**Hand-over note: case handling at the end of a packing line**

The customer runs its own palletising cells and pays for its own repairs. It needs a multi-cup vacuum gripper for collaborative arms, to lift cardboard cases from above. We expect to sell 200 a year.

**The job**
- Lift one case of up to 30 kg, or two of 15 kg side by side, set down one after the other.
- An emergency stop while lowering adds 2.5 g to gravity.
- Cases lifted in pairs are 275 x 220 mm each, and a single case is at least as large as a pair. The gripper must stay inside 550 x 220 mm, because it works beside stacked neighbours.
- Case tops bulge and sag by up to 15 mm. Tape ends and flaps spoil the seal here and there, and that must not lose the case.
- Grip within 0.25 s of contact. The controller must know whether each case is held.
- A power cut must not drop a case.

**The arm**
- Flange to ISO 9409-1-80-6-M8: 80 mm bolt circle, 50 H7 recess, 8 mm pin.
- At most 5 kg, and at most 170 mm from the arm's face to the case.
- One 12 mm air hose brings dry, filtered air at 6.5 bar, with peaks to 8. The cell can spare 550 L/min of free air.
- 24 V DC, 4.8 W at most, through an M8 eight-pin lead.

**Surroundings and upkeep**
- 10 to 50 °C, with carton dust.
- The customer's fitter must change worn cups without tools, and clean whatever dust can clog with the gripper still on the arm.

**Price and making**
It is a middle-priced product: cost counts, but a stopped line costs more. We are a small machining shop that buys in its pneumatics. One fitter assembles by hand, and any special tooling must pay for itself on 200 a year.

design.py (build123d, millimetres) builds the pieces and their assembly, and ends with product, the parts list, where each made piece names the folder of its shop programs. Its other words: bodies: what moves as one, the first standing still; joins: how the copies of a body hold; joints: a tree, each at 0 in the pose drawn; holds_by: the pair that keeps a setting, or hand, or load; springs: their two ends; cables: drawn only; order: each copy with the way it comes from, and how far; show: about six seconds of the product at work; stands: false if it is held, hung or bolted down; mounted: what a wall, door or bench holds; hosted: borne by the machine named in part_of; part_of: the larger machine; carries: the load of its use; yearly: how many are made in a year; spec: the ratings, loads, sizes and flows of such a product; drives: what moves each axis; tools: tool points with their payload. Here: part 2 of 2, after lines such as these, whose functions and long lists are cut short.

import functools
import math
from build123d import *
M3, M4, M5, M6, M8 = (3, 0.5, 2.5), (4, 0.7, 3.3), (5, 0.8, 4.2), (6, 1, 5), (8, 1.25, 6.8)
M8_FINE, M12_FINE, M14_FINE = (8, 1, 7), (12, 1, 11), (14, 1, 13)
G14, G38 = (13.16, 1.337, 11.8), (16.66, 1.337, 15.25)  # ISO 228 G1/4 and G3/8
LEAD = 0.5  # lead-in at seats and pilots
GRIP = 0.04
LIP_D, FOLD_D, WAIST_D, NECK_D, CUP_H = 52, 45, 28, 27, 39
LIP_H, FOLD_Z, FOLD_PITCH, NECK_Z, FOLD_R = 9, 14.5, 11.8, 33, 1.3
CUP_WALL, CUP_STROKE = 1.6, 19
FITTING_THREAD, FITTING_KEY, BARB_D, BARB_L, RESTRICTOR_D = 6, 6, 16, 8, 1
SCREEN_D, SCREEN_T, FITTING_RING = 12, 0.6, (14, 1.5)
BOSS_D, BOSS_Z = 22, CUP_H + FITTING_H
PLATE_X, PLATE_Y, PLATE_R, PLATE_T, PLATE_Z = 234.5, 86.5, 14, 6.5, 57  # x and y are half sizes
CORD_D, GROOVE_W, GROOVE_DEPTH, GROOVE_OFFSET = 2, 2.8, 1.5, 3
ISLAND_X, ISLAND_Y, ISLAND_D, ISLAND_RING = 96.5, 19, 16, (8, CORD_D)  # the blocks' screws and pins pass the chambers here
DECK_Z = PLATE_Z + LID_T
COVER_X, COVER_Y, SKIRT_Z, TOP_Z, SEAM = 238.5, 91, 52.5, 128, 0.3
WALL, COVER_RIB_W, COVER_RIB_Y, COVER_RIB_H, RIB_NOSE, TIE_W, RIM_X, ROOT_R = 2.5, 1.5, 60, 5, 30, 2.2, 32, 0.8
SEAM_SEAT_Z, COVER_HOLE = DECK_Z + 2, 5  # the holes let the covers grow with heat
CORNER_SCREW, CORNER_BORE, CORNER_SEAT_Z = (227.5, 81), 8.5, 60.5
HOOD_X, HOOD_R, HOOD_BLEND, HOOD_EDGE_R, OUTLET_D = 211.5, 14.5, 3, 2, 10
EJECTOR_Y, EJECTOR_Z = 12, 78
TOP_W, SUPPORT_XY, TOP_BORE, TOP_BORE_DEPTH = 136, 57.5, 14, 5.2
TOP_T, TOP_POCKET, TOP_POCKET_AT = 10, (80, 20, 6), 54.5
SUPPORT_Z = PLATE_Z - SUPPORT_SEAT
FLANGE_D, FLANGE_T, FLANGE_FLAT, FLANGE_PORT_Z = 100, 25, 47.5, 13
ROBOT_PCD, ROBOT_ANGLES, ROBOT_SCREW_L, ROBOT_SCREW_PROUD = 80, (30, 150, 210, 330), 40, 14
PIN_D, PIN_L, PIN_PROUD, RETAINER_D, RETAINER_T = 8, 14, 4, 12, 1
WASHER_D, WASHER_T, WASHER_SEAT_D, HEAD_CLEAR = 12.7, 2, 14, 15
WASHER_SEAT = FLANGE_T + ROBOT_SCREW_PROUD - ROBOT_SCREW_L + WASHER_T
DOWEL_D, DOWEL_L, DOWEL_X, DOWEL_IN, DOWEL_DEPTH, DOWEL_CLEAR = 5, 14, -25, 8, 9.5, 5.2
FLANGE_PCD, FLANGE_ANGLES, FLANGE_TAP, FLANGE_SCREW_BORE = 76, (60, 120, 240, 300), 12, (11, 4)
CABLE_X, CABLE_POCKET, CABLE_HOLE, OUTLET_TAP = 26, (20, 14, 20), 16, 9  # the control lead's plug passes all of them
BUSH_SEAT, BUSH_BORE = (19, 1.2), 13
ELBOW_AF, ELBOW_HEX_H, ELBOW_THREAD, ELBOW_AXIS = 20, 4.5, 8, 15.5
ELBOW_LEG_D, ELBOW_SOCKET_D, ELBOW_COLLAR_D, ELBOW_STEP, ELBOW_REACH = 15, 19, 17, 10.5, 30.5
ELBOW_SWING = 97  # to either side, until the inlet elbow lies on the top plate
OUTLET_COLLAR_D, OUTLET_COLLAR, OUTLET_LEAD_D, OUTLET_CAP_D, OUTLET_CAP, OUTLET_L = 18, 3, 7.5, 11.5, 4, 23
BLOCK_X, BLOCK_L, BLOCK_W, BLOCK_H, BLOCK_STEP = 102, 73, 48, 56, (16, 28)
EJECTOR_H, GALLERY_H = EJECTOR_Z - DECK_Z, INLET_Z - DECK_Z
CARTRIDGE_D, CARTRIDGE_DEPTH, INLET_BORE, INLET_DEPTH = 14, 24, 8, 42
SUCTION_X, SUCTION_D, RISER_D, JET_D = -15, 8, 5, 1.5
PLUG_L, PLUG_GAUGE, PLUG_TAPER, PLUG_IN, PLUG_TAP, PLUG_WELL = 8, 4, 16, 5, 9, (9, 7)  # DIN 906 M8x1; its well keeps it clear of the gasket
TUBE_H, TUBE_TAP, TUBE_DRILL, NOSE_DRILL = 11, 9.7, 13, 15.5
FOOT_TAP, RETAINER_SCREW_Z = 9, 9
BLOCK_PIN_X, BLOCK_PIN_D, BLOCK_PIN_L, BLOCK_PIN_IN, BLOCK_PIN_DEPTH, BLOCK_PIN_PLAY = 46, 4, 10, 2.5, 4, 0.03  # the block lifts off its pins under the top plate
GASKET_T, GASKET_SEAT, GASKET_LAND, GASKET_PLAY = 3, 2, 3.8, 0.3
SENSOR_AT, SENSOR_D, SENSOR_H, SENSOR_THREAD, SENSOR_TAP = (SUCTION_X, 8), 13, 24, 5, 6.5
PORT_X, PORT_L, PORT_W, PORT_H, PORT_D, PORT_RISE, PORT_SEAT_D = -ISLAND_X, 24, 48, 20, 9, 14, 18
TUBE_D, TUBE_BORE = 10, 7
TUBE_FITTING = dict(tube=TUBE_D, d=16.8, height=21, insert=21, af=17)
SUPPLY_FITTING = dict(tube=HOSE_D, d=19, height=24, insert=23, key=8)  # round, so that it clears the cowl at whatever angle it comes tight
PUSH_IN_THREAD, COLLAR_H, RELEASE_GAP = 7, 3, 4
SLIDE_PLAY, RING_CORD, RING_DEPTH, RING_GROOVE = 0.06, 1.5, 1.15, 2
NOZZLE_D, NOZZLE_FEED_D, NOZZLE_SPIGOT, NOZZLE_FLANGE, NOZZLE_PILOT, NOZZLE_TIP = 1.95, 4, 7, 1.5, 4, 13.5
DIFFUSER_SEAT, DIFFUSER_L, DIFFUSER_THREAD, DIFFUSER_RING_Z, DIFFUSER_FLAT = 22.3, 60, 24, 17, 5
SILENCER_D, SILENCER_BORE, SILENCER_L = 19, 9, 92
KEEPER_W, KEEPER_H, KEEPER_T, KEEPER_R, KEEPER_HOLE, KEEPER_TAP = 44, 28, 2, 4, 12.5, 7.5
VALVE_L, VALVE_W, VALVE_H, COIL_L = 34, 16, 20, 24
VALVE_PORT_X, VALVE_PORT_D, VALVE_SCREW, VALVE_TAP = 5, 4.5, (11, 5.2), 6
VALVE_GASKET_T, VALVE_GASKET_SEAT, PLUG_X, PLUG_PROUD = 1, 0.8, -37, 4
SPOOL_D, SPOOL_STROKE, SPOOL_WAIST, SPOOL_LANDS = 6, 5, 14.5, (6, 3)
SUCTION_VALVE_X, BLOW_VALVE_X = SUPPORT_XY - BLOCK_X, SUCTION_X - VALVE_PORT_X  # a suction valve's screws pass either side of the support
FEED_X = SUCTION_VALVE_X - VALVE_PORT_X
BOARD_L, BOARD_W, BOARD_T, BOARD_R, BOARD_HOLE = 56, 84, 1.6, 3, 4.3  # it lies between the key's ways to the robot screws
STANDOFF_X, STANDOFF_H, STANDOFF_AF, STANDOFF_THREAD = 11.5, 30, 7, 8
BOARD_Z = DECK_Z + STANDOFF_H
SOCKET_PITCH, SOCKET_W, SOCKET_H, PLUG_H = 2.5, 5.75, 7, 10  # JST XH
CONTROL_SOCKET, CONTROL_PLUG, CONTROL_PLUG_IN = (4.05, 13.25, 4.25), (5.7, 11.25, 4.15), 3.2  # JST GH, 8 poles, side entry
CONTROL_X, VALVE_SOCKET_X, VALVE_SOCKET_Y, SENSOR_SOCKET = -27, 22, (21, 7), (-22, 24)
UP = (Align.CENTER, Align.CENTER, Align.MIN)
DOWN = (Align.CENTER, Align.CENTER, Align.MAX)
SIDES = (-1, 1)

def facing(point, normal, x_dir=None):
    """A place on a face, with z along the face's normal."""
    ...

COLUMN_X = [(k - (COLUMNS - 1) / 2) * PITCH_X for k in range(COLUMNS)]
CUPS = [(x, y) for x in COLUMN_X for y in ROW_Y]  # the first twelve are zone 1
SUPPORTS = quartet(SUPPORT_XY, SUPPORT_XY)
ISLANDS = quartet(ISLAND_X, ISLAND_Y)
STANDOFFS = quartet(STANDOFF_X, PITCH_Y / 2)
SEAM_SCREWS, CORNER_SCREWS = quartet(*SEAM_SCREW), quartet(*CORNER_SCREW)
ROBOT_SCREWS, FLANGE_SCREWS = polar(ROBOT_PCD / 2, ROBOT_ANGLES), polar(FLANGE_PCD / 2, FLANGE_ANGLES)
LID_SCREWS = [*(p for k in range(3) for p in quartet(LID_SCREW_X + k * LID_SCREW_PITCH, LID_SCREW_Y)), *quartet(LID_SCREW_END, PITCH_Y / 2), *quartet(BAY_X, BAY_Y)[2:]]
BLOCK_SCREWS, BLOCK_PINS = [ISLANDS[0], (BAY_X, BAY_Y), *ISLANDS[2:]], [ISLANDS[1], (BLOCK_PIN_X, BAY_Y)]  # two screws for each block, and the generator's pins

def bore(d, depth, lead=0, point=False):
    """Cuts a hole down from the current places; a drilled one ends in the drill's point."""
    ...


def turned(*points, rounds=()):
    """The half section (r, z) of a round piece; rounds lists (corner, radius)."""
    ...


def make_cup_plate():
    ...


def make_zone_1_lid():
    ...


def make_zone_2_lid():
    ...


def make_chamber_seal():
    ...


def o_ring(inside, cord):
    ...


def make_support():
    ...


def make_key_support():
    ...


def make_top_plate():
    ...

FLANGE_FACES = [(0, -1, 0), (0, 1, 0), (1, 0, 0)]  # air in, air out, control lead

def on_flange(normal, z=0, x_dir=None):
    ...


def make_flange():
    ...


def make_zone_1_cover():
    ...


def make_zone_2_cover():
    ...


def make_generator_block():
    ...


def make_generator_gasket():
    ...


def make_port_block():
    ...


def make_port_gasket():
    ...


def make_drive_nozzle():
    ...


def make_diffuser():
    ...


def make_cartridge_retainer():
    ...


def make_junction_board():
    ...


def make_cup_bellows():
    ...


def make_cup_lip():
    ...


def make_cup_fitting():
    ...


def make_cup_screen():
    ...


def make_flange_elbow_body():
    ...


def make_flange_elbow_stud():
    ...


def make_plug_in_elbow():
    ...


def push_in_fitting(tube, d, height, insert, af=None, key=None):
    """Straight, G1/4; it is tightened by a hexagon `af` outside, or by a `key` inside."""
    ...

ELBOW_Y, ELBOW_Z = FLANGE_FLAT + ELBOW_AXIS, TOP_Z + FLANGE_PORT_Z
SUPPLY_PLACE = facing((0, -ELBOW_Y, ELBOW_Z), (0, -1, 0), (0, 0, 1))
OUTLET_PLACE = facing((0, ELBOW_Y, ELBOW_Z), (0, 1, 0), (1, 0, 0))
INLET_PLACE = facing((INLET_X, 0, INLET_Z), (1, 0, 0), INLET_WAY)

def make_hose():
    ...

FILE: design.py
TUBE_SEAT = TUBE_FITTING["height"] + COLLAR_H - TUBE_FITTING["insert"]
TUBE_X0, TUBE_X1 = PORT_X + PORT_L / 2, BLOCK_X - BLOCK_L


def make_vacuum_tube():
    with BuildPart() as tube:
        with BuildSketch():
            Circle(TUBE_D / 2)
            Circle(TUBE_BORE / 2, mode=Mode.SUBTRACT)
        extrude(amount=TUBE_X1 - TUBE_X0 - 2 * TUBE_SEAT)
    return tube.part


def valve_gasket_outline(grow=0):
    with BuildSketch() as gasket:
        SlotCenterToCenter(2 * VALVE_PORT_X, VALVE_PORT_D + 3 + 2 * grow)
    return gasket.sketch


def make_valve_body():
    """Sits on its two ports at z = 0; the spool runs along x."""
    seat = valve_gasket_outline(SEAM)
    with BuildPart() as body:
        Box(VALVE_L, VALVE_W, VALVE_H, align=UP)
        chamfer(body.edges().filter_by(Axis.X).group_by(Axis.Z)[-1], LEAD)
        extrude(seat, amount=VALVE_GASKET_SEAT, mode=Mode.SUBTRACT)
        with Locations(facing((0, 0, VALVE_H / 2), (1, 0, 0))):
            Cylinder(SPOOL_D / 2, VALVE_L - 2, mode=Mode.SUBTRACT)
        with Locations([(s * VALVE_PORT_X, 0, VALVE_H / 2) for s in SIDES]):
            bore(VALVE_PORT_D, VALVE_H / 2)
        with Locations([(s * VALVE_SCREW[0], -s * VALVE_SCREW[1], VALVE_H) for s in SIDES]):
            bore(M3[0] + 0.3, VALVE_H)
    return body.part


def make_valve_coil():
    with BuildPart() as coil:
        with Locations((-(VALVE_L + COIL_L) / 2, 0, 1)):
            Box(COIL_L, VALVE_W, VALVE_H - 1, align=UP)
        chamfer(coil.faces().sort_by(Axis.X)[0].edges(), 1)
        with Locations((PLUG_X, 0, VALVE_H)):
            Box(5, 9, PLUG_PROUD, align=UP)  # the lead's keyed plug
        with Locations((-VALVE_L / 2 - 5, 0, VALVE_H)):
            bore(4, 1)  # manual override
    return coil.part


def make_valve_spool():
    """About the middle of its waist; the long land, toward -z, shuts a port."""
    with BuildPart() as spool:
        Cylinder(1, SPOOL_WAIST)
        with Locations((0, 0, -SPOOL_WAIST / 2)):
            Cylinder((SPOOL_D - SLIDE_PLAY) / 2, SPOOL_LANDS[0], align=DOWN)
        with Locations((0, 0, SPOOL_WAIST / 2)):
            Cylinder((SPOOL_D - SLIDE_PLAY) / 2, SPOOL_LANDS[1], align=UP)
    return spool.part


def make_valve_gasket():
    outline = valve_gasket_outline()
    with BuildPart() as gasket:
        extrude(outline, amount=VALVE_GASKET_T)
        with Locations([(s * VALVE_PORT_X, 0, VALVE_GASKET_T) for s in SIDES]):
            bore(VALVE_PORT_D, VALVE_GASKET_T)
    return gasket.part


def make_silencer():
    with BuildPart() as silencer:
        Cylinder(SILENCER_D / 2, SILENCER_L, align=UP)
        chamfer(silencer.edges().filter_by(GeomType.CIRCLE), 1.5)
        Cylinder(M12_FINE[0] / 2, DIFFUSER_THREAD, align=UP, mode=Mode.SUBTRACT)
        Cylinder(SILENCER_BORE / 2, SILENCER_L, align=UP, mode=Mode.SUBTRACT)
    return silencer.part


def make_screw_plug():
    """About the plane in which its taper thread has the nominal size; the small end points to -z."""
    small, large = ((M8_FINE[0] + z / PLUG_TAPER) / 2 for z in (-PLUG_GAUGE, PLUG_L - PLUG_GAUGE))
    with BuildPart() as plug:
        with Locations((0, 0, -PLUG_GAUGE)):
            Cone(small, large, PLUG_L, align=UP)
        chamfer(plug.faces().sort_by(Axis.Z)[0].edges(), 0.6)
        with BuildSketch(Plane.XY.offset(PLUG_L - PLUG_GAUGE)):
            RegularPolygon(2, 6, major_radius=False)
        extrude(amount=-4, mode=Mode.SUBTRACT)
    return plug.part


# Bought: electrics


def make_vacuum_sensor():
    with BuildPart() as sensor:
        with Locations((0, 0, 4)):
            Cylinder(SENSOR_D / 2, SENSOR_H - 4, align=UP)
        chamfer(sensor.faces().sort_by(Axis.Z)[-1].edges(), 2)
        with BuildSketch():
            RegularPolygon(SENSOR_D / 2 - LEAD, 6, major_radius=False)
        extrude(amount=4)
        Cylinder(M5[0] / 2, SENSOR_THREAD, align=DOWN)
        bore(2, SENSOR_THREAD)
    return sensor.part


def make_outlet_gland():
    with BuildPart() as gland:
        with Locations((0, 0, OUTLET_COLLAR / 2)):
            Cylinder(OUTLET_COLLAR_D / 2, OUTLET_COLLAR / 2, align=UP)
        chamfer(gland.edges().filter_by(GeomType.CIRCLE), SEAM)
        Cylinder(OUTLET_COLLAR_D / 2 - 1, OUTLET_COLLAR / 2, align=UP)
        Cylinder(M14_FINE[0] / 2, 7, align=DOWN)
        Cylinder(OUTLET_LEAD_D / 2, OUTLET_L, mode=Mode.SUBTRACT)
    return gland.part


def make_outlet_plug():
    lead, cap = OUTLET_LEAD_D / 2, OUTLET_CAP_D / 2
    section = turned((0, -7), (lead, -7), (lead, OUTLET_COLLAR), (cap, OUTLET_COLLAR), (cap - LEAD, OUTLET_COLLAR + 2), (lead, OUTLET_COLLAR + 3.5),
                     (lead, OUTLET_L - OUTLET_CAP), (cap, OUTLET_L - OUTLET_CAP), (cap, OUTLET_L), (0, OUTLET_L))
    with BuildPart() as plug:
        revolve(section, axis=Axis.Z)
    return plug.part


def make_cable_bush():
    """Its collar is shut in between top plate and flange."""
    with BuildPart() as bush:
        Cylinder(CABLE_HOLE / 2 - 0.1, TOP_T + 1, align=DOWN)
        Cylinder(BUSH_SEAT[0] / 2 - 0.3, BUSH_SEAT[1], align=DOWN)
        Cylinder(BUSH_BORE / 2, TOP_T + 1, align=DOWN, mode=Mode.SUBTRACT)
        chamfer(bush.faces().sort_by(Axis.Z)[0].edges(), LEAD)
    return bush.part


def socket(poles):
    """A board socket with its poles along y."""
    length = (poles + 1) * SOCKET_PITCH
    with BuildPart() as shroud:
        Box(SOCKET_W, length, SOCKET_H, align=UP)
        with Locations((0, 0, SOCKET_H)):
            Box(SOCKET_W - 1.6, length - 1.6, SOCKET_H - 2, align=DOWN, mode=Mode.SUBTRACT)
            with Locations((SOCKET_W / 2, 0)):
                Box(2, 1.5, SOCKET_H - 2, align=DOWN, mode=Mode.SUBTRACT)  # keyway
    return shroud.part


def plug(poles):
    length = (poles + 1) * SOCKET_PITCH
    with BuildPart() as housing:
        with Locations((0, 0, PLUG_H)):
            Box(SOCKET_W - 1.6 + GRIP, length - 1.6 + GRIP, PLUG_H - 2, align=DOWN)
            Box(SOCKET_W, length, 1, align=DOWN)
            with Locations(((SOCKET_W - 1) / 2, 0)):
                Box(1, 1.3, PLUG_H - 2, align=DOWN)  # key
    return housing.part


def control_nose(grow=0):
    """The part of the control plug that enters its socket, seen from the lead; its two rails key it."""
    with BuildSketch(Plane.YZ) as nose:
        with Locations((0, 0.6 - grow)):
            Rectangle(CONTROL_PLUG[1] + 2 * grow, 2.4 + 2 * grow, align=(Align.CENTER, Align.MIN))
        with Locations([(s * (CONTROL_PLUG[1] / 2 - 1), 0.6) for s in SIDES]):
            Rectangle(0.6 + 2 * grow, 0.6 + 2 * grow)
    return nose.sketch


def make_control_socket():
    """Its mouth lies in x = 0 and faces -x."""
    nose = control_nose(-GRIP / 2)
    with BuildPart() as shroud:
        Box(*CONTROL_SOCKET, align=(Align.MIN, Align.CENTER, Align.MIN))
        extrude(nose, amount=CONTROL_PLUG_IN, mode=Mode.SUBTRACT)
    return shroud.part


def make_control_plug():
    nose, (length, width, height) = control_nose(), CONTROL_PLUG
    with BuildPart() as housing:
        extrude(nose, amount=CONTROL_PLUG_IN)
        with Locations((0, 0, 0.3)):
            Box(length - CONTROL_PLUG_IN, width, height, align=(Align.MAX, Align.CENTER, Align.MIN))
    return housing.part


# Bought: fasteners


def cap_screw(d, length, head_d, head_h, key):
    with BuildPart() as screw:
        Cylinder(head_d / 2, head_h, align=UP)
        Cylinder(d / 2, length, align=DOWN)
        chamfer([*screw.faces().sort_by(Axis.Z)[0].edges(), *screw.faces().sort_by(Axis.Z)[-1].edges()], 0.08 * d)
        with BuildSketch(Plane.XY.offset(head_h)):
            RegularPolygon(key / 2, 6, major_radius=False)
        extrude(amount=-0.6 * head_h, mode=Mode.SUBTRACT)
    return screw.part


def button_screw(length):
    """ISO 7380 M4"""
    section = turned((0, -length), (1.55, -length), (2, 0.5 - length), (2, 0), (3.8, 0), (3.8, 0.4), (3.1, 1.4), (1.7, 2.2), (0, 2.2))
    with BuildPart() as screw:
        revolve(section, axis=Axis.Z)
        with BuildSketch(Plane.XY.offset(2.2)):
            RegularPolygon(1.25, 6, major_radius=False)
        extrude(amount=-1.3, mode=Mode.SUBTRACT)
    return screw.part


def dowel(d, length):
    with BuildPart() as pin:
        Cylinder(d / 2, length, align=UP)
        chamfer(pin.edges().filter_by(GeomType.CIRCLE), d / 10)
    return pin.part


def washer(inside, outside, thickness):
    with BuildPart() as ring:
        Cylinder(outside / 2, thickness, align=UP)
        Cylinder(inside / 2, thickness, align=UP, mode=Mode.SUBTRACT)
    return ring.part


def make_standoff():
    with BuildPart() as standoff:
        with BuildSketch():
            RegularPolygon(STANDOFF_AF / 2, 6, major_radius=False)
        extrude(amount=STANDOFF_H)
        Cylinder(M4[0] / 2, STANDOFF_THREAD, align=DOWN)
        with Locations((0, 0, STANDOFF_H)):
            bore(M4[0], STANDOFF_THREAD + 2)
    return standoff.part


# Places
BELOW, FORWARD, BACK = (0, 0, -1), (1, 0, 0), (-1, 0, 0)
BLOCK = Location((BLOCK_X, 0, DECK_Z))
PORT = Location((PORT_X, 0, DECK_Z))
CARTRIDGES = [BLOCK * facing((-CARTRIDGE_DEPTH, s * EJECTOR_Y, EJECTOR_H), FORWARD, BELOW) for s in SIDES]
SUCTION_VALVES = [BLOCK * facing((SUCTION_VALVE_X, s * BLOCK_W / 2, EJECTOR_H), (0, s, 0), FORWARD) for s in SIDES]
BLOW_VALVES = [BLOCK * facing((BLOW_VALVE_X, s * BLOCK_W / 2, GALLERY_H), (0, s, 0), FORWARD) for s in SIDES]
SENSORS = [BLOCK * facing((SENSOR_AT[0], s * BLOCK_W / 2, SENSOR_AT[1]), (0, s, 0), (0, 0, 1)) for s in SIDES]
BOARD_TOP = BOARD_Z + BOARD_T
VALVE_SOCKETS = [(VALVE_SOCKET_X, s * y, BOARD_TOP) for y in VALVE_SOCKET_Y for s in SIDES]  # suction 1, 2, blow-off 1, 2
SENSOR_SOCKETS = [(SENSOR_SOCKET[0], s * SENSOR_SOCKET[1], BOARD_TOP) for s in SIDES]
FLANGE_TOP = TOP_Z + FLANGE_T

if __name__ == "__main__":
    button, block_screw, block_pin, low_head = button_screw(8), button_screw(16), dowel(BLOCK_PIN_D, BLOCK_PIN_L), cap_screw(8, 20, 13, 5, 5)
    robot_screw, flange_screw, valve_screw = cap_screw(8, ROBOT_SCREW_L, 13, 8, 6), cap_screw(6, 16, 10, 6, 5), cap_screw(3, 25, 5.5, 3, 2.5)
    spring_washer, screw_retainer = washer(8.1, WASHER_D, WASHER_T), washer(M8[0] - GRIP, RETAINER_D - 0.2, RETAINER_T)
    bellows, lip, cup_fitting, screen = make_cup_bellows(), make_cup_lip(), make_cup_fitting(), make_cup_screen()
    fitting_ring, island_ring, chamber_seal = o_ring(*FITTING_RING), o_ring(*ISLAND_RING), make_chamber_seal()
    nozzle_ring, diffuser_ring = o_ring(INLET_BORE - 2 * RING_CORD + 0.5, RING_CORD), o_ring(CARTRIDGE_D - 2 * RING_CORD + 0.5, RING_CORD)
    support, standoff, nozzle, diffuser, silencer = make_support(), make_standoff(), make_drive_nozzle(), make_diffuser(), make_silencer()
    valve_body, valve_coil, valve_spool, valve_gasket = make_valve_body(), make_valve_coil(), make_valve_spool(), make_valve_gasket()
    elbow, elbow_stud, tube_fitting, sensor = make_flange_elbow_body(), make_flange_elbow_stud(), push_in_fitting(**TUBE_FITTING), make_vacuum_sensor()
    valve_socket, valve_plug, sensor_socket, sensor_plug = socket(2), plug(2), socket(3), plug(3)
    assembly = Compound(children=[
        Location((0, 0, PLATE_Z)) * make_cup_plate(),  # Cup plate-1
        *[Location((0, 0, PLATE_Z - GROOVE_DEPTH + CORD_D / 2), (0, 0, a)) * chamber_seal for a in (180, 0)],  # Chamber seal
        *[Location((x, y, PLATE_Z - GROOVE_DEPTH + CORD_D / 2)) * island_ring for x, y in ISLANDS],  # Island O-ring
        Location((0, 0, PLATE_Z)) * make_zone_1_lid(),  # Zone 1 lid-1
        Location((0, 0, PLATE_Z)) * make_zone_2_lid(),  # Zone 2 lid-1
        *[Location((x, y, DECK_Z)) * button for x, y in LID_SCREWS],  # Lid screw
        *[Location((x, y, SUPPORT_Z)) * support for x, y in SUPPORTS[:3]],  # Support
        Location((*SUPPORTS[3], SUPPORT_Z)) * make_key_support(),  # Key support-1
        *[facing((x, y, PLATE_Z - PLATE_T), BELOW) * low_head for x, y in SUPPORTS],  # Support screw
        *[Location((x, y, TOP_Z - TOP_BORE_DEPTH)) * low_head for x, y in SUPPORTS],  # Top plate screw
        Location((0, 0, TOP_Z - TOP_T)) * make_top_plate(),  # Top plate-1
        Location((0, 0, TOP_Z)) * make_flange(),  # Flange-1
        *[facing((x, y, TOP_Z - TOP_T + FLANGE_SCREW_BORE[1]), BELOW) * flange_screw for x, y in FLANGE_SCREWS],  # Flange screw
        Location((DOWEL_X, 0, TOP_Z + DOWEL_IN - DOWEL_L)) * dowel(DOWEL_D, DOWEL_L),  # Flange dowel-1
        Location((-ROBOT_PCD / 2, 0, FLANGE_TOP + PIN_PROUD - PIN_L)) * dowel(PIN_D, PIN_L),  # Locating pin-1
        *[facing((x, y, TOP_Z + WASHER_SEAT - WASHER_T), BELOW) * robot_screw for x, y in ROBOT_SCREWS],  # Robot screw
        *[Location((x, y, TOP_Z + WASHER_SEAT - WASHER_T)) * spring_washer for x, y in ROBOT_SCREWS],  # Spring washer
        *[Location((x, y, FLANGE_TOP - RETAINER_T)) * screw_retainer for x, y in ROBOT_SCREWS],  # Screw retainer
        *[on_flange(normal, TOP_Z, (0, 0, 1)) * elbow_stud for normal in FLANGE_FACES[:2]],  # Flange elbow stud
        *[place * elbow for place in (SUPPLY_PLACE, OUTLET_PLACE)],  # Flange elbow body
        on_flange(FORWARD, TOP_Z) * make_outlet_gland(),  # Cable outlet gland-1
        on_flange(FORWARD, TOP_Z) * make_outlet_plug(),  # Cable outlet plug-1
        Location((CABLE_X, 0, TOP_Z)) * make_cable_bush(),  # Cable bush-1
        Location() * make_hose(),  # Hose-1
        INLET_PLACE * make_plug_in_elbow(),  # Plug-in elbow-1
        Location() * make_zone_1_cover(),  # Zone 1 cover-1
        Location() * make_zone_2_cover(),  # Zone 2 cover-1
        *[Location((x, y, SEAM_SEAT_Z)) * button for x, y in SEAM_SCREWS],  # Cover screw
        *[Location((x, y, CORNER_SEAT_Z)) * button for x, y in CORNER_SCREWS],  # Cover screw
        BLOCK * make_generator_block(),  # Generator block-1
        BLOCK * Pos(Z=GASKET_SEAT - GASKET_T) * make_generator_gasket(),  # Generator gasket-1
        BLOCK * facing((FEED_X, 0, PLUG_WELL[1] + PLUG_IN - PLUG_GAUGE), BELOW) * make_screw_plug(),  # Screw plug-1
        BLOCK * facing((0, 0, GALLERY_H), FORWARD, (0, 1, 0)) * push_in_fitting(**SUPPLY_FITTING),  # Supply fitting-1
        *[place * nozzle for place in CARTRIDGES],  # Drive nozzle
        *[place * Pos(Z=-NOZZLE_SPIGOT / 2) * nozzle_ring for place in CARTRIDGES],  # Nozzle O-ring
        *[place * Pos(Z=NOZZLE_FLANGE) * diffuser for place in CARTRIDGES],  # Diffuser
        *[place * Pos(Z=NOZZLE_FLANGE + DIFFUSER_RING_Z) * diffuser_ring for place in CARTRIDGES],  # Diffuser O-ring
        *[place * Pos(Z=NOZZLE_FLANGE + DIFFUSER_L - DIFFUSER_THREAD) * silencer for place in CARTRIDGES],  # Silencer
        BLOCK * facing((0, 0, EJECTOR_H), FORWARD, (0, 1, 0)) * make_cartridge_retainer(),  # Cartridge retainer-1
        *[BLOCK * facing((KEEPER_T, 0, EJECTOR_H + s * RETAINER_SCREW_Z), FORWARD) * button for s in SIDES],  # Retainer screw
        *[place * valve_body for place in SUCTION_VALVES],  # Suction valve body
        *[place * valve_coil for place in SUCTION_VALVES],  # Suction valve coil
        *[place * facing((0, 0, VALVE_H / 2), FORWARD) * valve_spool for place in SUCTION_VALVES],  # Suction valve spool
        *[place * valve_body for place in BLOW_VALVES],  # Blow-off valve body
        *[place * valve_coil for place in BLOW_VALVES],  # Blow-off valve coil
        *[place * facing((-SPOOL_STROKE, 0, VALVE_H / 2), BACK) * valve_spool for place in BLOW_VALVES],  # Blow-off valve spool
        *[place * Pos(Z=VALVE_GASKET_SEAT - VALVE_GASKET_T) * valve_gasket for place in SUCTION_VALVES + BLOW_VALVES],  # Valve gasket
        *[place * Pos(s * VALVE_SCREW[0], -s * VALVE_SCREW[1], VALVE_H) * valve_screw for place in SUCTION_VALVES + BLOW_VALVES for s in SIDES],  # Valve screw
        PORT * make_port_block(),  # Port block-1
        PORT * Pos(Z=GASKET_SEAT - GASKET_T) * make_port_gasket(),  # Port gasket-1
        *[facing((x, y, PLATE_Z - PLATE_T), BELOW) * block_screw for x, y in BLOCK_SCREWS],  # Block screw
        *[Location((x, y, DECK_Z + BLOCK_PIN_IN - BLOCK_PIN_L)) * block_pin for x, y in BLOCK_PINS],  # Block pin
        *[facing((x, 0, DECK_Z + TUBE_H), way, (0, 1, 0)) * tube_fitting for x, way in ((TUBE_X0, FORWARD), (TUBE_X1, BACK))],  # Tube fitting
        facing((TUBE_X0 + TUBE_SEAT, 0, DECK_Z + TUBE_H), FORWARD) * make_vacuum_tube(),  # Vacuum tube-1
        *[place * sensor for place in SENSORS],  # Vacuum sensor
        *[Location((x, y, DECK_Z)) * standoff for x, y in STANDOFFS],  # Standoff
        Location((0, 0, BOARD_Z)) * make_junction_board(),  # Junction board-1
        *[Location((x, y, BOARD_TOP)) * button for x, y in STANDOFFS],  # Board screw
        Location((CONTROL_X, 0, BOARD_TOP)) * make_control_socket(),  # Control socket-1
        Location((CONTROL_X, 0, BOARD_TOP)) * make_control_plug(),  # Control plug-1
        *[Location(place) * valve_socket for place in VALVE_SOCKETS],  # Valve socket
        *[Location(place) * valve_plug for place in VALVE_SOCKETS],  # Valve plug
        *[Location(place) * sensor_socket for place in SENSOR_SOCKETS],  # Sensor socket
        *[Location(place) * sensor_plug for place in SENSOR_SOCKETS],  # Sensor plug
        *[Location((x, y, BOSS_Z)) * cup_fitting for x, y in CUPS],  # Cup fitting
        *[Location((x, y, BOSS_Z - RING_DEPTH + RING_CORD / 2)) * fitting_ring for x, y in CUPS],  # Fitting O-ring
        *[Location((x, y, CUP_H - BARB_L + SCREEN_T)) * screen for x, y in CUPS],  # Cup screen
        *[Location((x, y, 0)) * bellows for x, y in CUPS],  # Suction cup bellows
        *[Location((x, y, 0)) * lip for x, y in CUPS],  # Suction cup lip
    ])


def copies(piece, count, first=1):
    return [f"{piece}-{k}" for k in range(first, first + count)]


def thread(kind, start, end, male=True):
    return {"male": male, "d": kind[0], "pitch": kind[1], "from": [0, 0, start], "to": [0, 0, end]}


def made(folder, material, finish):
    return {"folder": folder, "material": material, "finish": finish}


def bought(name, material, finish, grams, *threads, **more):
    return {"bought": name, "material": material, "finish": finish, "grams": grams, **({"threads": list(threads)} if threads else {}), **more}


def put(what, way=None, travel=None, **more):
    return {"put": [what] if isinstance(what, str) else what, **({"from": list(way), "travel": travel} if way else {}), **more}


def lead(d, *points):
    """A cable through (point, direction) pairs."""
    return {"d": d, "finish": "black rubber", "through": [["frame", list(point), list(way)] for point, way in points]}


ABOVE = (0, 0, 1)
ALUMINIUM, BLACK_ANODISED, NBR, FOAM = "aluminium 6061-T6", "black anodised", "rubber NBR", "foam"  # closed-cell EPDM
CUP_NAME = "bellows suction cup 52 mm, 2.5 folds, polyurethane, 60 Shore body with 30 Shore lip"
SUCTION_NAME = "pneumatic solenoid valve 2/2, sub-base, pilot-operated, open at rest, 24 V DC 1 W, 400 L/min"
BLOW_NAME = "pneumatic solenoid valve 2/2, sub-base, pilot-operated, closed at rest, 24 V DC 1 W, 400 L/min"
ELBOW_NAME = "compact swivel elbow, G3/8 male with sealing ring to 12 mm push-in, black, 10 bar"
OUTLET_NAME = "cable outlet M14 x 1 with moulded M8 8-pin plug and cap, 30 V 1.5 A"
LOW_HEAD = bought("low head cap screw DIN 7984 M8x20, A2, thread lock", "stainless steel 304", "stainless steel", 11, thread(M8, 0, -20))
BUTTON = {"bought": "ISO7380 M4x8", "finish": "stainless steel"}
ZONES = (1, 2)
CUP_COUNT = len(CUPS)
VALVES = [(f"{kind.lower()} {zone}", f"{kind} valve", zone, places[zone - 1]) for kind, places in (("Suction", SUCTION_VALVES), ("Blow-off", BLOW_VALVES)) for zone in ZONES]
PLUG_TOP = BOARD_TOP + PLUG_H


def valve_lead(place, socket_at):
    """Round the board's edge and over it, clear of the robot screws' heads."""
    start = (place * Pos(PLUG_X, 0, VALVE_H + PLUG_PROUD)).position
    side, (x, y, _) = math.copysign(1, start.Y), socket_at
    inward = (0, -side, 0)
    if start.Z < BOARD_Z:
        way = [((start.X - 1, start.Y + side * 12, start.Z + 13), ABOVE), ((x - 2, start.Y - side * 4, PLUG_TOP + 9), inward), ((x - 1, y + side * 9, PLUG_TOP + 9), inward)]
    else:
        way = [((start.X - 10, start.Y + side * 10, start.Z + 3), (-1, 0, 0.3)), ((x + 3, start.Y, PLUG_TOP + 13), inward), ((x + 2, y + side * 12, PLUG_TOP + 13), inward)]
    return lead(2.4, (start, (0, side, 0)), *way, ((x, y, PLUG_TOP), BELOW))


def sensor_lead(place, socket_at):
    """Up, back between the two valves, and over the board."""
    start, (u, v, _) = (place * Pos(Z=SENSOR_H)).position, socket_at
    side, between, lane = math.copysign(1, start.Y), BOARD_TOP + 3, (BLOCK_W + VALVE_H) / 2
    return lead(2.6, (start, (0, side, 0)), ((start.X, start.Y + side * 12, start.Z + 13), ABOVE), ((start.X - 2, start.Y, between), (-0.3, -side, 0)),
                ((start.X - 19, side * lane, between), BACK), ((BOARD_L / 2, side * lane, between), BACK), ((STANDOFF_X - 3, side * lane, PLUG_TOP + 1), (-1, 0, 0.6)),
                ((u + 11, v + side * 3, PLUG_TOP + 11), (-1, -side * 0.3, 0)), ((u, v, PLUG_TOP), BELOW))


def control_lead():
    """Down through the flange and top plate, over the board, and back in a loop that leaves slack to plug it in from the end."""
    level, bend = TOP_Z - TOP_T - 4, 13
    x, z = CONTROL_X - CONTROL_PLUG[0] + CONTROL_PLUG_IN, BOARD_TOP + CONTROL_SOCKET[2] / 2
    return lead(4, ((FLANGE_FLAT - 7, 0, ELBOW_Z), BACK), ((CABLE_X + 1, 0, level + bend), BELOW), ((CABLE_X + 1 - bend, 0, level), BACK), ((x - 2 * bend, 0, level), BACK),
                ((x - 3 * bend, 0, level - bend), BELOW), ((x - 2 * bend, 0, level - 2 * bend), FORWARD), ((x, 0, z), FORWARD))


def valve_steps(piece, zone):
    out, first = (0, SIDES[zone - 1], 0), 2 * (piece == "Blow-off valve") + zone
    return [put(f"Valve gasket-{first}", out, 10), put([f"{piece} {part}-{zone}" for part in ("body", "coil", "spool")], out, 10), put(copies("Valve screw", 2, 2 * first - 1), out, 30)]


def group(name, *steps):
    return {"group": name, "steps": list(steps)}


def zone_move(zone, lift):
    return {f"bellows {k}": lift for k in range(1 + (zone - 1) * CUP_COUNT // 2, 1 + zone * CUP_COUNT // 2)}


def zone_flows(zone):
    """Drive air, suction and blow-off of one zone."""
    inlet, outlet = [0, -ELBOW_Y, ELBOW_Z + ELBOW_REACH - 3], [HOOD_X - 4 * WALL, SIDES[zone - 1] * EJECTOR_Y, EJECTOR_Z]
    cup, idle = [SIDES[zone - 1] * COLUMN_X[-2], 0, CUP_H], {f"suction {k}": SPOOL_STROKE for k in ZONES}
    return [{"of": "air", "bar": 6.5, "in": inlet, "out": outlet, "open": {**idle, f"suction {zone}": 0}, "shut": idle, "bore": NOZZLE_D},
            {"of": "air", "bar": -0.9, "in": cup, "out": outlet, "bore": RESTRICTOR_D},
            {"of": "air", "bar": 6.5, "in": inlet, "out": cup, "open": {**idle, f"blow-off {zone}": SPOOL_STROKE}, "shut": idle, "bore": min(JET_D, RESTRICTOR_D)}]


product = {
    "name": "Two-zone multi-cup vacuum gripper",
    "yearly": 200,
    "part_of": "collaborative robot arm",
    "stands": False,
    "mounted": ["Flange-1"],
    "pieces": {
        "Cup plate": made("cup_plate", ALUMINIUM, BLACK_ANODISED),
        "Zone 1 lid": made("zone_1_lid", "aluminium 5052-H32", "anodised aluminium"),
        "Zone 2 lid": made("zone_2_lid", "aluminium 5052-H32", "anodised aluminium"),
        "Support": made("support", ALUMINIUM, "anodised aluminium"),
        "Key support": made("key_support", ALUMINIUM, "anodised aluminium"),
        "Top plate": made("top_plate", ALUMINIUM, BLACK_ANODISED),
        "Flange": made("flange", ALUMINIUM, BLACK_ANODISED),
        "Zone 1 cover": made("zone_1_cover", "ABS", "#303136 plastic"),
        "Zone 2 cover": made("zone_2_cover", "ABS", "#303136 plastic"),
        "Generator block": made("generator_block", ALUMINIUM, "anodised aluminium"),
        "Generator gasket": made("generator_gasket", FOAM, "black rubber"),
        "Port block": made("port_block", ALUMINIUM, "anodised aluminium"),
        "Port gasket": made("port_gasket", FOAM, "black rubber"),
        "Drive nozzle": made("drive_nozzle", "brass C360", "nickel"),
        "Diffuser": made("diffuser", ALUMINIUM, "aluminium"),
        "Cartridge retainer": made("cartridge_retainer", "stainless steel 304", "stainless steel"),
        "Junction board": made("junction_board", "FR4", "green plastic"),
        "Suction cup bellows": bought(CUP_NAME, "polyurethane rubber", "#35b04a plastic", 12, flexible=True),
        "Suction cup lip": bought(CUP_NAME, "polyurethane rubber", "#e8e41c plastic", 4.5, flexible=True),
        "Cup fitting": bought("suction cup fitting G1/4 male with hexagon socket 6 and 1 mm flow restrictor", "PA6-GF30", "black plastic", 5, thread(G14, 0, FITTING_THREAD)),
        "Cup screen": bought("push-in mesh filter disc 12 mm for suction cup fittings", "stainless steel 304", "stainless steel", 0.1),
        "Fitting O-ring": {"bought": "ORING 14x1.5", "material": NBR},
        "Island O-ring": {"bought": "ORING 8x2", "material": NBR},
        "Nozzle O-ring": {"bought": "ORING 5.5x1.5", "material": NBR},
        "Diffuser O-ring": {"bought": "ORING 11.5x1.5", "material": NBR},
        "Chamber seal": bought("O-ring cord 2 mm, NBR 70, spliced to 905 mm", NBR, "black rubber", 3.5),
        "Flange elbow stud": bought(ELBOW_NAME, "brass", "black paint", 22, thread(G38, 0, -ELBOW_THREAD)),
        "Flange elbow body": bought(ELBOW_NAME, "PBT", "black plastic", 10),
        "Plug-in elbow": bought("plug-in elbow, 12 mm stem to 12 mm tube, 10 bar", "PBT", "black plastic", 12),
        "Supply fitting": bought("push-in pneumatic fitting G1/4 with sealing ring, 12 mm tube, straight, round with hexagon socket 8, black, 10 bar", "brass", "black paint", 28, thread(G14, 0, -PUSH_IN_THREAD)),
        "Tube fitting": bought("push-in pneumatic fitting G1/4 with sealing ring, 10 mm tube, straight, 10 bar", "brass", "nickel", 24, thread(G14, 0, -PUSH_IN_THREAD)),
        "Hose": bought("polyurethane air hose 12 x 8, 10 bar", "polyurethane rubber", "#2a2a2e plastic", 14, flexible=True),
        "Vacuum tube": bought("polyurethane tube 10 x 7", "polyurethane rubber", "blue plastic", 5.2, flexible=True),
        "Silencer": bought("straight-through exhaust silencer M12 x 1 female, 19 x 92, porous polyethylene liner", "HDPE", "black plastic", 14, thread(M12_FINE, 0, DIFFUSER_THREAD, male=False)),
        "Screw plug": bought("taper screw plug DIN906 M8x1, hexagon socket 4", "brass", "brass", 2.5, {**thread(M8_FINE, PLUG_L - PLUG_GAUGE, -PLUG_GAUGE), "taper": f"1:{PLUG_TAPER}"}),
        "Suction valve body": bought(SUCTION_NAME, "aluminium", "aluminium", 22),
        "Suction valve coil": bought(SUCTION_NAME, "PBT over copper", "black plastic", 16),
        "Suction valve spool": bought(SUCTION_NAME, "aluminium", "aluminium", 1),
        "Blow-off valve body": bought(BLOW_NAME, "aluminium", "aluminium", 22),
        "Blow-off valve coil": bought(BLOW_NAME, "PBT over copper", "black plastic", 16),
        "Blow-off valve spool": bought(BLOW_NAME, "aluminium", "aluminium", 1),
        "Valve gasket": bought("sub-base gasket for the solenoid valve", NBR, "black rubber", 0.1),
        "Vacuum sensor": bought("vacuum pressure sensor M5 with sealing ring, 0 to -101 kPa, 1 to 5 V, 24 V 15 mA", "PBT", "grey plastic", 6, thread(M5, 0, -SENSOR_THREAD)),
        "Cable outlet gland": bought(OUTLET_NAME, "brass", "nickel", 8, thread(M14_FINE, 0, -7)),
        "Cable outlet plug": bought(OUTLET_NAME, "TPU", "#45464b plastic", 4),
        "Cable bush": bought("collared cable grommet for a 16 mm hole, 13 mm bore", "TPE", "black rubber", 0.8),

        "Control socket": bought("board connector JST SM08B-GHS-TB, 8 pins, side entry, 1 A", "PA6", "white plastic", 0.3),
        "Control plug": bought("latching connector housing JST GHR-08V-S with crimp contacts", "PBT", "white plastic", 0.2),
        "Valve socket": bought("board connector JST B2B-XH-A, 2 pins, 3 A", "PA6", "white plastic", 0.3),
        "Valve plug": bought("connector housing JST XHP-2 with crimp contacts", "PA6", "white plastic", 0.2),
        "Sensor socket": bought("board connector JST B3B-XH-A, 3 pins, 3 A", "PA6", "white plastic", 0.4),
        "Sensor plug": bought("connector housing JST XHP-3 with crimp contacts", "PA6", "white plastic", 0.3),
        "Standoff": bought("male-female hexagon standoff M4 x 30 + 8, 7 across flats, aluminium", "aluminium", "aluminium", 3.4,
                           thread(M4, 0, -STANDOFF_THREAD), thread(M4, STANDOFF_H, STANDOFF_H - STANDOFF_THREAD - 2, male=False)),
        "Robot screw": {"bought": "ISO4762 M8x40", "finish": "zinc steel", "hosted": True},
        "Spring washer": bought("spring lock washer M8, DIN 7980, square section, 8.1 x 12.7 x 2", "spring steel", "zinc steel", 1),
        "Screw retainer": bought("nylon retaining washer for M8", "PA6", "black plastic", 0.1),
        "Locating pin": {"bought": "ISO2338 8x14", "finish": "blackened steel"},
        "Flange dowel": {"bought": "ISO2338 5x14"},
        "Block pin": {"bought": "ISO2338 4x10"},
        "Block screw": {"bought": "ISO7380 M4x16", "finish": "stainless steel"},
        "Flange screw": {"bought": "ISO4762 M6x16"},
        "Valve screw": {"bought": "ISO4762 M3x25"},
        "Support screw": LOW_HEAD,
        "Top plate screw": LOW_HEAD,
        "Lid screw": BUTTON,
        "Cover screw": BUTTON,
        "Retainer screw": BUTTON,
        "Board screw": BUTTON,
    },
    "bodies": {
        "frame": ["Cup plate-1"],
        "inlet elbow": ["Flange elbow body-1"],
        **{f"lip {k}": [f"Suction cup lip-{k}"] for k in range(1, CUP_COUNT + 1)},
        **{f"{name} spool": [f"{piece} spool-{zone}"] for name, piece, zone, _ in VALVES},
    },
    "joins": [
        ["Locating pin-1", "Flange-1", "press"],
        ["Flange dowel-1", "Flange-1", "press"],
        *[[pin, "Cup plate-1", "press"] for pin in copies("Block pin", 2)],
        *[[f"Drive nozzle-{k}", f"Diffuser-{k}", "press"] for k in ZONES],
        *[[f"Screw retainer-{k}", f"Robot screw-{k}", "press"] for k in range(1, 5)],  # its tabs catch in the thread
        *[[f"Suction cup bellows-{k}", f"Cup fitting-{k}", "snap"] for k in range(1, CUP_COUNT + 1)],
        *[[f"Cup screen-{k}", f"Cup fitting-{k}", "press"] for k in range(1, CUP_COUNT + 1)],
        # A push-in fitting holds its tube with a toothed collet and seals it with an O-ring
        *[[tube, fitting, "press"] for tube, fitting in (("Hose-1", "Flange elbow body-2"), ("Hose-1", "Plug-in elbow-1"), ("Plug-in elbow-1", "Supply fitting-1"),
                                                         ("Vacuum tube-1", "Tube fitting-1"), ("Vacuum tube-1", "Tube fitting-2"))],
        *[[f"{kind} socket-{k}", "Junction board-1", "solder"] for kind, count in (("Control", 1), ("Valve", 4), ("Sensor", 2)) for k in range(1, count + 1)],
        # A plug latches in its socket on two ramps
        *[[f"{kind} plug-{k}", f"{kind} socket-{k}", "press"] for kind, count in (("Control", 1), ("Valve", 4), ("Sensor", 2)) for k in range(1, count + 1)],
    ],
    # The two elbows at the ends of the hose swivel too, and stay where it puts them; each bellows also lets its lip tilt
    "joints": [
        {"name": "inlet swivel", "type": "hinge", "on": "frame", "moves": "inlet elbow", "at": list(SUPPLY_PLACE.position), "axis": [0, 1, 0], "range": [-ELBOW_SWING, ELBOW_SWING],
         "holds_by": ["Flange elbow stud-1", "Flange elbow body-1"]},  # by the friction of its seal
        *[{"name": f"bellows {k}", "type": "slide", "on": "frame", "moves": f"lip {k}", "at": [x, y, LIP_H], "axis": ABOVE, "range": [0, CUP_STROKE]} for k, (x, y) in enumerate(CUPS, 1)],
        *[{"name": name, "type": "slide", "on": "frame", "moves": f"{name} spool", "at": list((place * Pos(Z=VALVE_H / 2)).position), "axis": FORWARD, "range": [0, SPOOL_STROKE]}
          for name, _, _, place in VALVES],
    ],
    "springs": [{"copy": f"Suction cup bellows-{k}", "from": ["frame", [x, y, CUP_H]], "to": [f"lip {k}", [x, y, LIP_H]]} for k, (x, y) in enumerate(CUPS, 1)],
    # A coil opens a pilot, and the supply air moves the spool: 8 N at 3 bar and 18 N at 6.5
    "drives": [{"joint": name, "by": [f"{piece} body-{zone}", f"{piece} spool-{zone}"], "rated": 8, "peak": 18, "speed": 400} for name, piece, zone, _ in VALVES],
    "tools": [{"on": "Cup plate-1", "at": [0, 0, CUP_STROKE], "payload_kg": 30}],  # where the case hangs on the shut bellows
    # Supply: one rail, 24 V DC from the arm's cabinet, 200 mA at most with all four valves on. The arm's safety circuit stops motion; the tool has no stop button.
    # The control lead (8 x 0.14 mm2) brings 24 V, 0 V and four switched outputs of the cabinet to the board and takes two pressure signals back.
    # Each output drives its valve coil (42 mA) through a fuse and diodes on the board and a two-core lead; each sensor (15 mA) has a fused three-core lead.
    # The lead comes finished: its 12 mm plug passes the outlet's 13 mm hole, the pocket and the bush before the outlet is screwed in.
    "cables": [
        control_lead(),
        *[valve_lead(place, socket_at) for (_, _, _, place), socket_at in zip(VALVES, VALVE_SOCKETS)],
        *[sensor_lead(place, socket_at) for place, socket_at in zip(SENSORS, SENSOR_SOCKETS)],
    ],
    # Screws into metal go in with medium thread lock, and the taper plug with sealant; the robot screws have spring washers.
    # Support and top plate screws take 10 N m. Cover screws take 0.4 N m and a dry nylon patch, since liquid thread lock cracks ABS.
    # The finished tool is bolted to the arm from below: the two middle cups pull off, and a 6 mm key, 200 long, goes up through the cup plate to each robot screw.
    # For service, a fork frees the plug-in elbow and the covers slide off; each block then comes off by two screws from below, with the lids left on.
    "order": [
        put("Cup plate-1"),
        put(copies("Block pin", 2), ABOVE, 15),
        put(copies("Chamber seal", 2) + copies("Island O-ring", 4), ABOVE, 10),
        put(["Zone 1 lid-1", "Zone 2 lid-1"], ABOVE, 15),
        put(copies("Lid screw", len(LID_SCREWS)), ABOVE, 15),
        put(copies("Standoff", 4), ABOVE, 15),
        *[group(f"cartridge {k}", put(f"Diffuser-{k}"), put(f"Drive nozzle-{k}", BACK, 20), put(f"Nozzle O-ring-{k}", BACK, 10), put(f"Diffuser O-ring-{k}", FORWARD, 50)) for k in ZONES],
        group("port", put("Port block-1"), put("Tube fitting-1", FORWARD, 15), put("Port gasket-1", BELOW, 10)),
        group("generator", put("Generator block-1"), put("Screw plug-1", BELOW, 20), *[put(f"@cartridge {k}", FORWARD, 40) for k in ZONES],
              put("Cartridge retainer-1", FORWARD, 45), put(copies("Retainer screw", 2), FORWARD, 45),
              put("Supply fitting-1", FORWARD, 15), put("Tube fitting-2", BACK, 15), *[put(f"Vacuum sensor-{k}", (0, s, 0), 10) for k, s in zip(ZONES, SIDES)],
              *[step for _, piece, zone, _ in VALVES for step in valve_steps(piece, zone)],
              put(copies("Silencer", 2), FORWARD, 30), put("Generator gasket-1", BELOW, 10), put("Vacuum tube-1", BACK, 25), put("@port", BACK, 25)),
        put("@generator", ABOVE, 40),
        put(copies("Block screw", 4), BELOW, 25),
        group("board", put("Junction board-1"), put(["Control socket-1", *copies("Valve socket", 4), *copies("Sensor socket", 2)], ABOVE, 10)),
        put("@board", ABOVE, 40),
        put(copies("Board screw", 4), ABOVE, 15),
        put(copies("Valve plug", 4) + copies("Sensor plug", 2), ABOVE, 15),
        put([*copies("Support", 3), "Key support-1"], ABOVE, 65),
        put(copies("Support screw", 4), BELOW, 30),
        group("top plate", put("Top plate-1"), put("Cable bush-1", ABOVE, 15)),
        group("flange", put("Flange-1"), put("Locating pin-1", ABOVE, 15), put("Flange dowel-1", BELOW, 15),
              put(copies("Spring washer", 4), BELOW, 10), put(copies("Robot screw", 4), BELOW, 45), put(copies("Screw retainer", 4), ABOVE, 20),
              *[put([f"Flange elbow stud-{k}", f"Flange elbow body-{k}"], FLANGE_FACES[k - 1], 15) for k in (1, 2)],
              put(["Cable outlet gland-1", "Cable outlet plug-1"], FORWARD, 15), put("@top plate", BELOW, 20), put(copies("Flange screw", 4), BELOW, 25)),
        put("@flange", ABOVE, 20),
        put(copies("Top plate screw", 4), ABOVE, 25),
        put("Control plug-1", BACK, 45),
        put("Zone 2 cover-1", path=[[34, 0, 0], [0, 0, 10], [45, 0, 15], [0, 0, 70]]),  # both covers slide on from the ends, so they come off on the arm
        put("Zone 1 cover-1", path=[[-34, 0, 0], [0, 0, 10], [-45, 0, 15], [0, 0, 70]]),
        put(copies("Cover screw", 8), ABOVE, 80),
        put("Plug-in elbow-1", FORWARD, 30),
        put("Hose-1", in_place="threaded"),  # it is bent, and its ends are pushed in
        *[group(f"fitting {k}", put(f"Cup fitting-{k}"), put(f"Fitting O-ring-{k}", ABOVE, 10)) for k in range(1, CUP_COUNT + 1)],
        *[put(f"@fitting {k}", BELOW, 15) for k in range(1, CUP_COUNT + 1)],
        put(copies("Cup screen", CUP_COUNT), BELOW, 10),
        *[put([f"Suction cup bellows-{k}", f"Suction cup lip-{k}"], BELOW, 15) for k in range(1, CUP_COUNT + 1)],
    ],
    "show": [
        {"move": {f"suction {k}": SPOOL_STROKE for k in ZONES}, "seconds": 0.4},  # idle
        {"move": {"suction 1": 0, **zone_move(1, CUP_STROKE)}, "seconds": 1},  # zone 1 grips
        {"move": {"suction 2": 0, **zone_move(2, CUP_STROKE)}, "seconds": 1},
        {"move": {"suction 1": SPOOL_STROKE, "blow-off 1": SPOOL_STROKE}, "seconds": 0.6},  # zone 1 lets go
        {"move": zone_move(1, 0), "seconds": 0.8},
        {"move": {"blow-off 1": 0, "suction 2": SPOOL_STROKE, "blow-off 2": SPOOL_STROKE}, "seconds": 0.6},
        {"move": zone_move(2, 0), "seconds": 0.8},
        {"move": {"blow-off 2": 0, **{f"suction {k}": 0 for k in ZONES}}, "seconds": 0.6},
    ],
    "carries": [{"on": copies("Cup fitting", CUP_COUNT), "newtons": 1030}],  # 30 kg in an emergency stop
    # As in other single-stage carton grippers, air flows for the whole carry and there is no non-return valve: a carton leaks a zone full in a tenth of a second.
    # A power cut keeps the grip, but lost air drops the case once the receiver in the cell's air line is empty, so the cell keeps people from under the load.
    "spec": {
        "grams": 4200, "volts": 24, "watts": 4.8, "celsius": [10, 50],
        "loads": [{"in": copy, "bar": 8} for copy in ("Flange-1", "Generator block-1")],
        "mates": [["Cup plate-1", "G1/4"], ["Flange-1", "PCD 80"]],
        "flows": [flow for zone in ZONES for flow in zone_flows(zone)],
    },
}
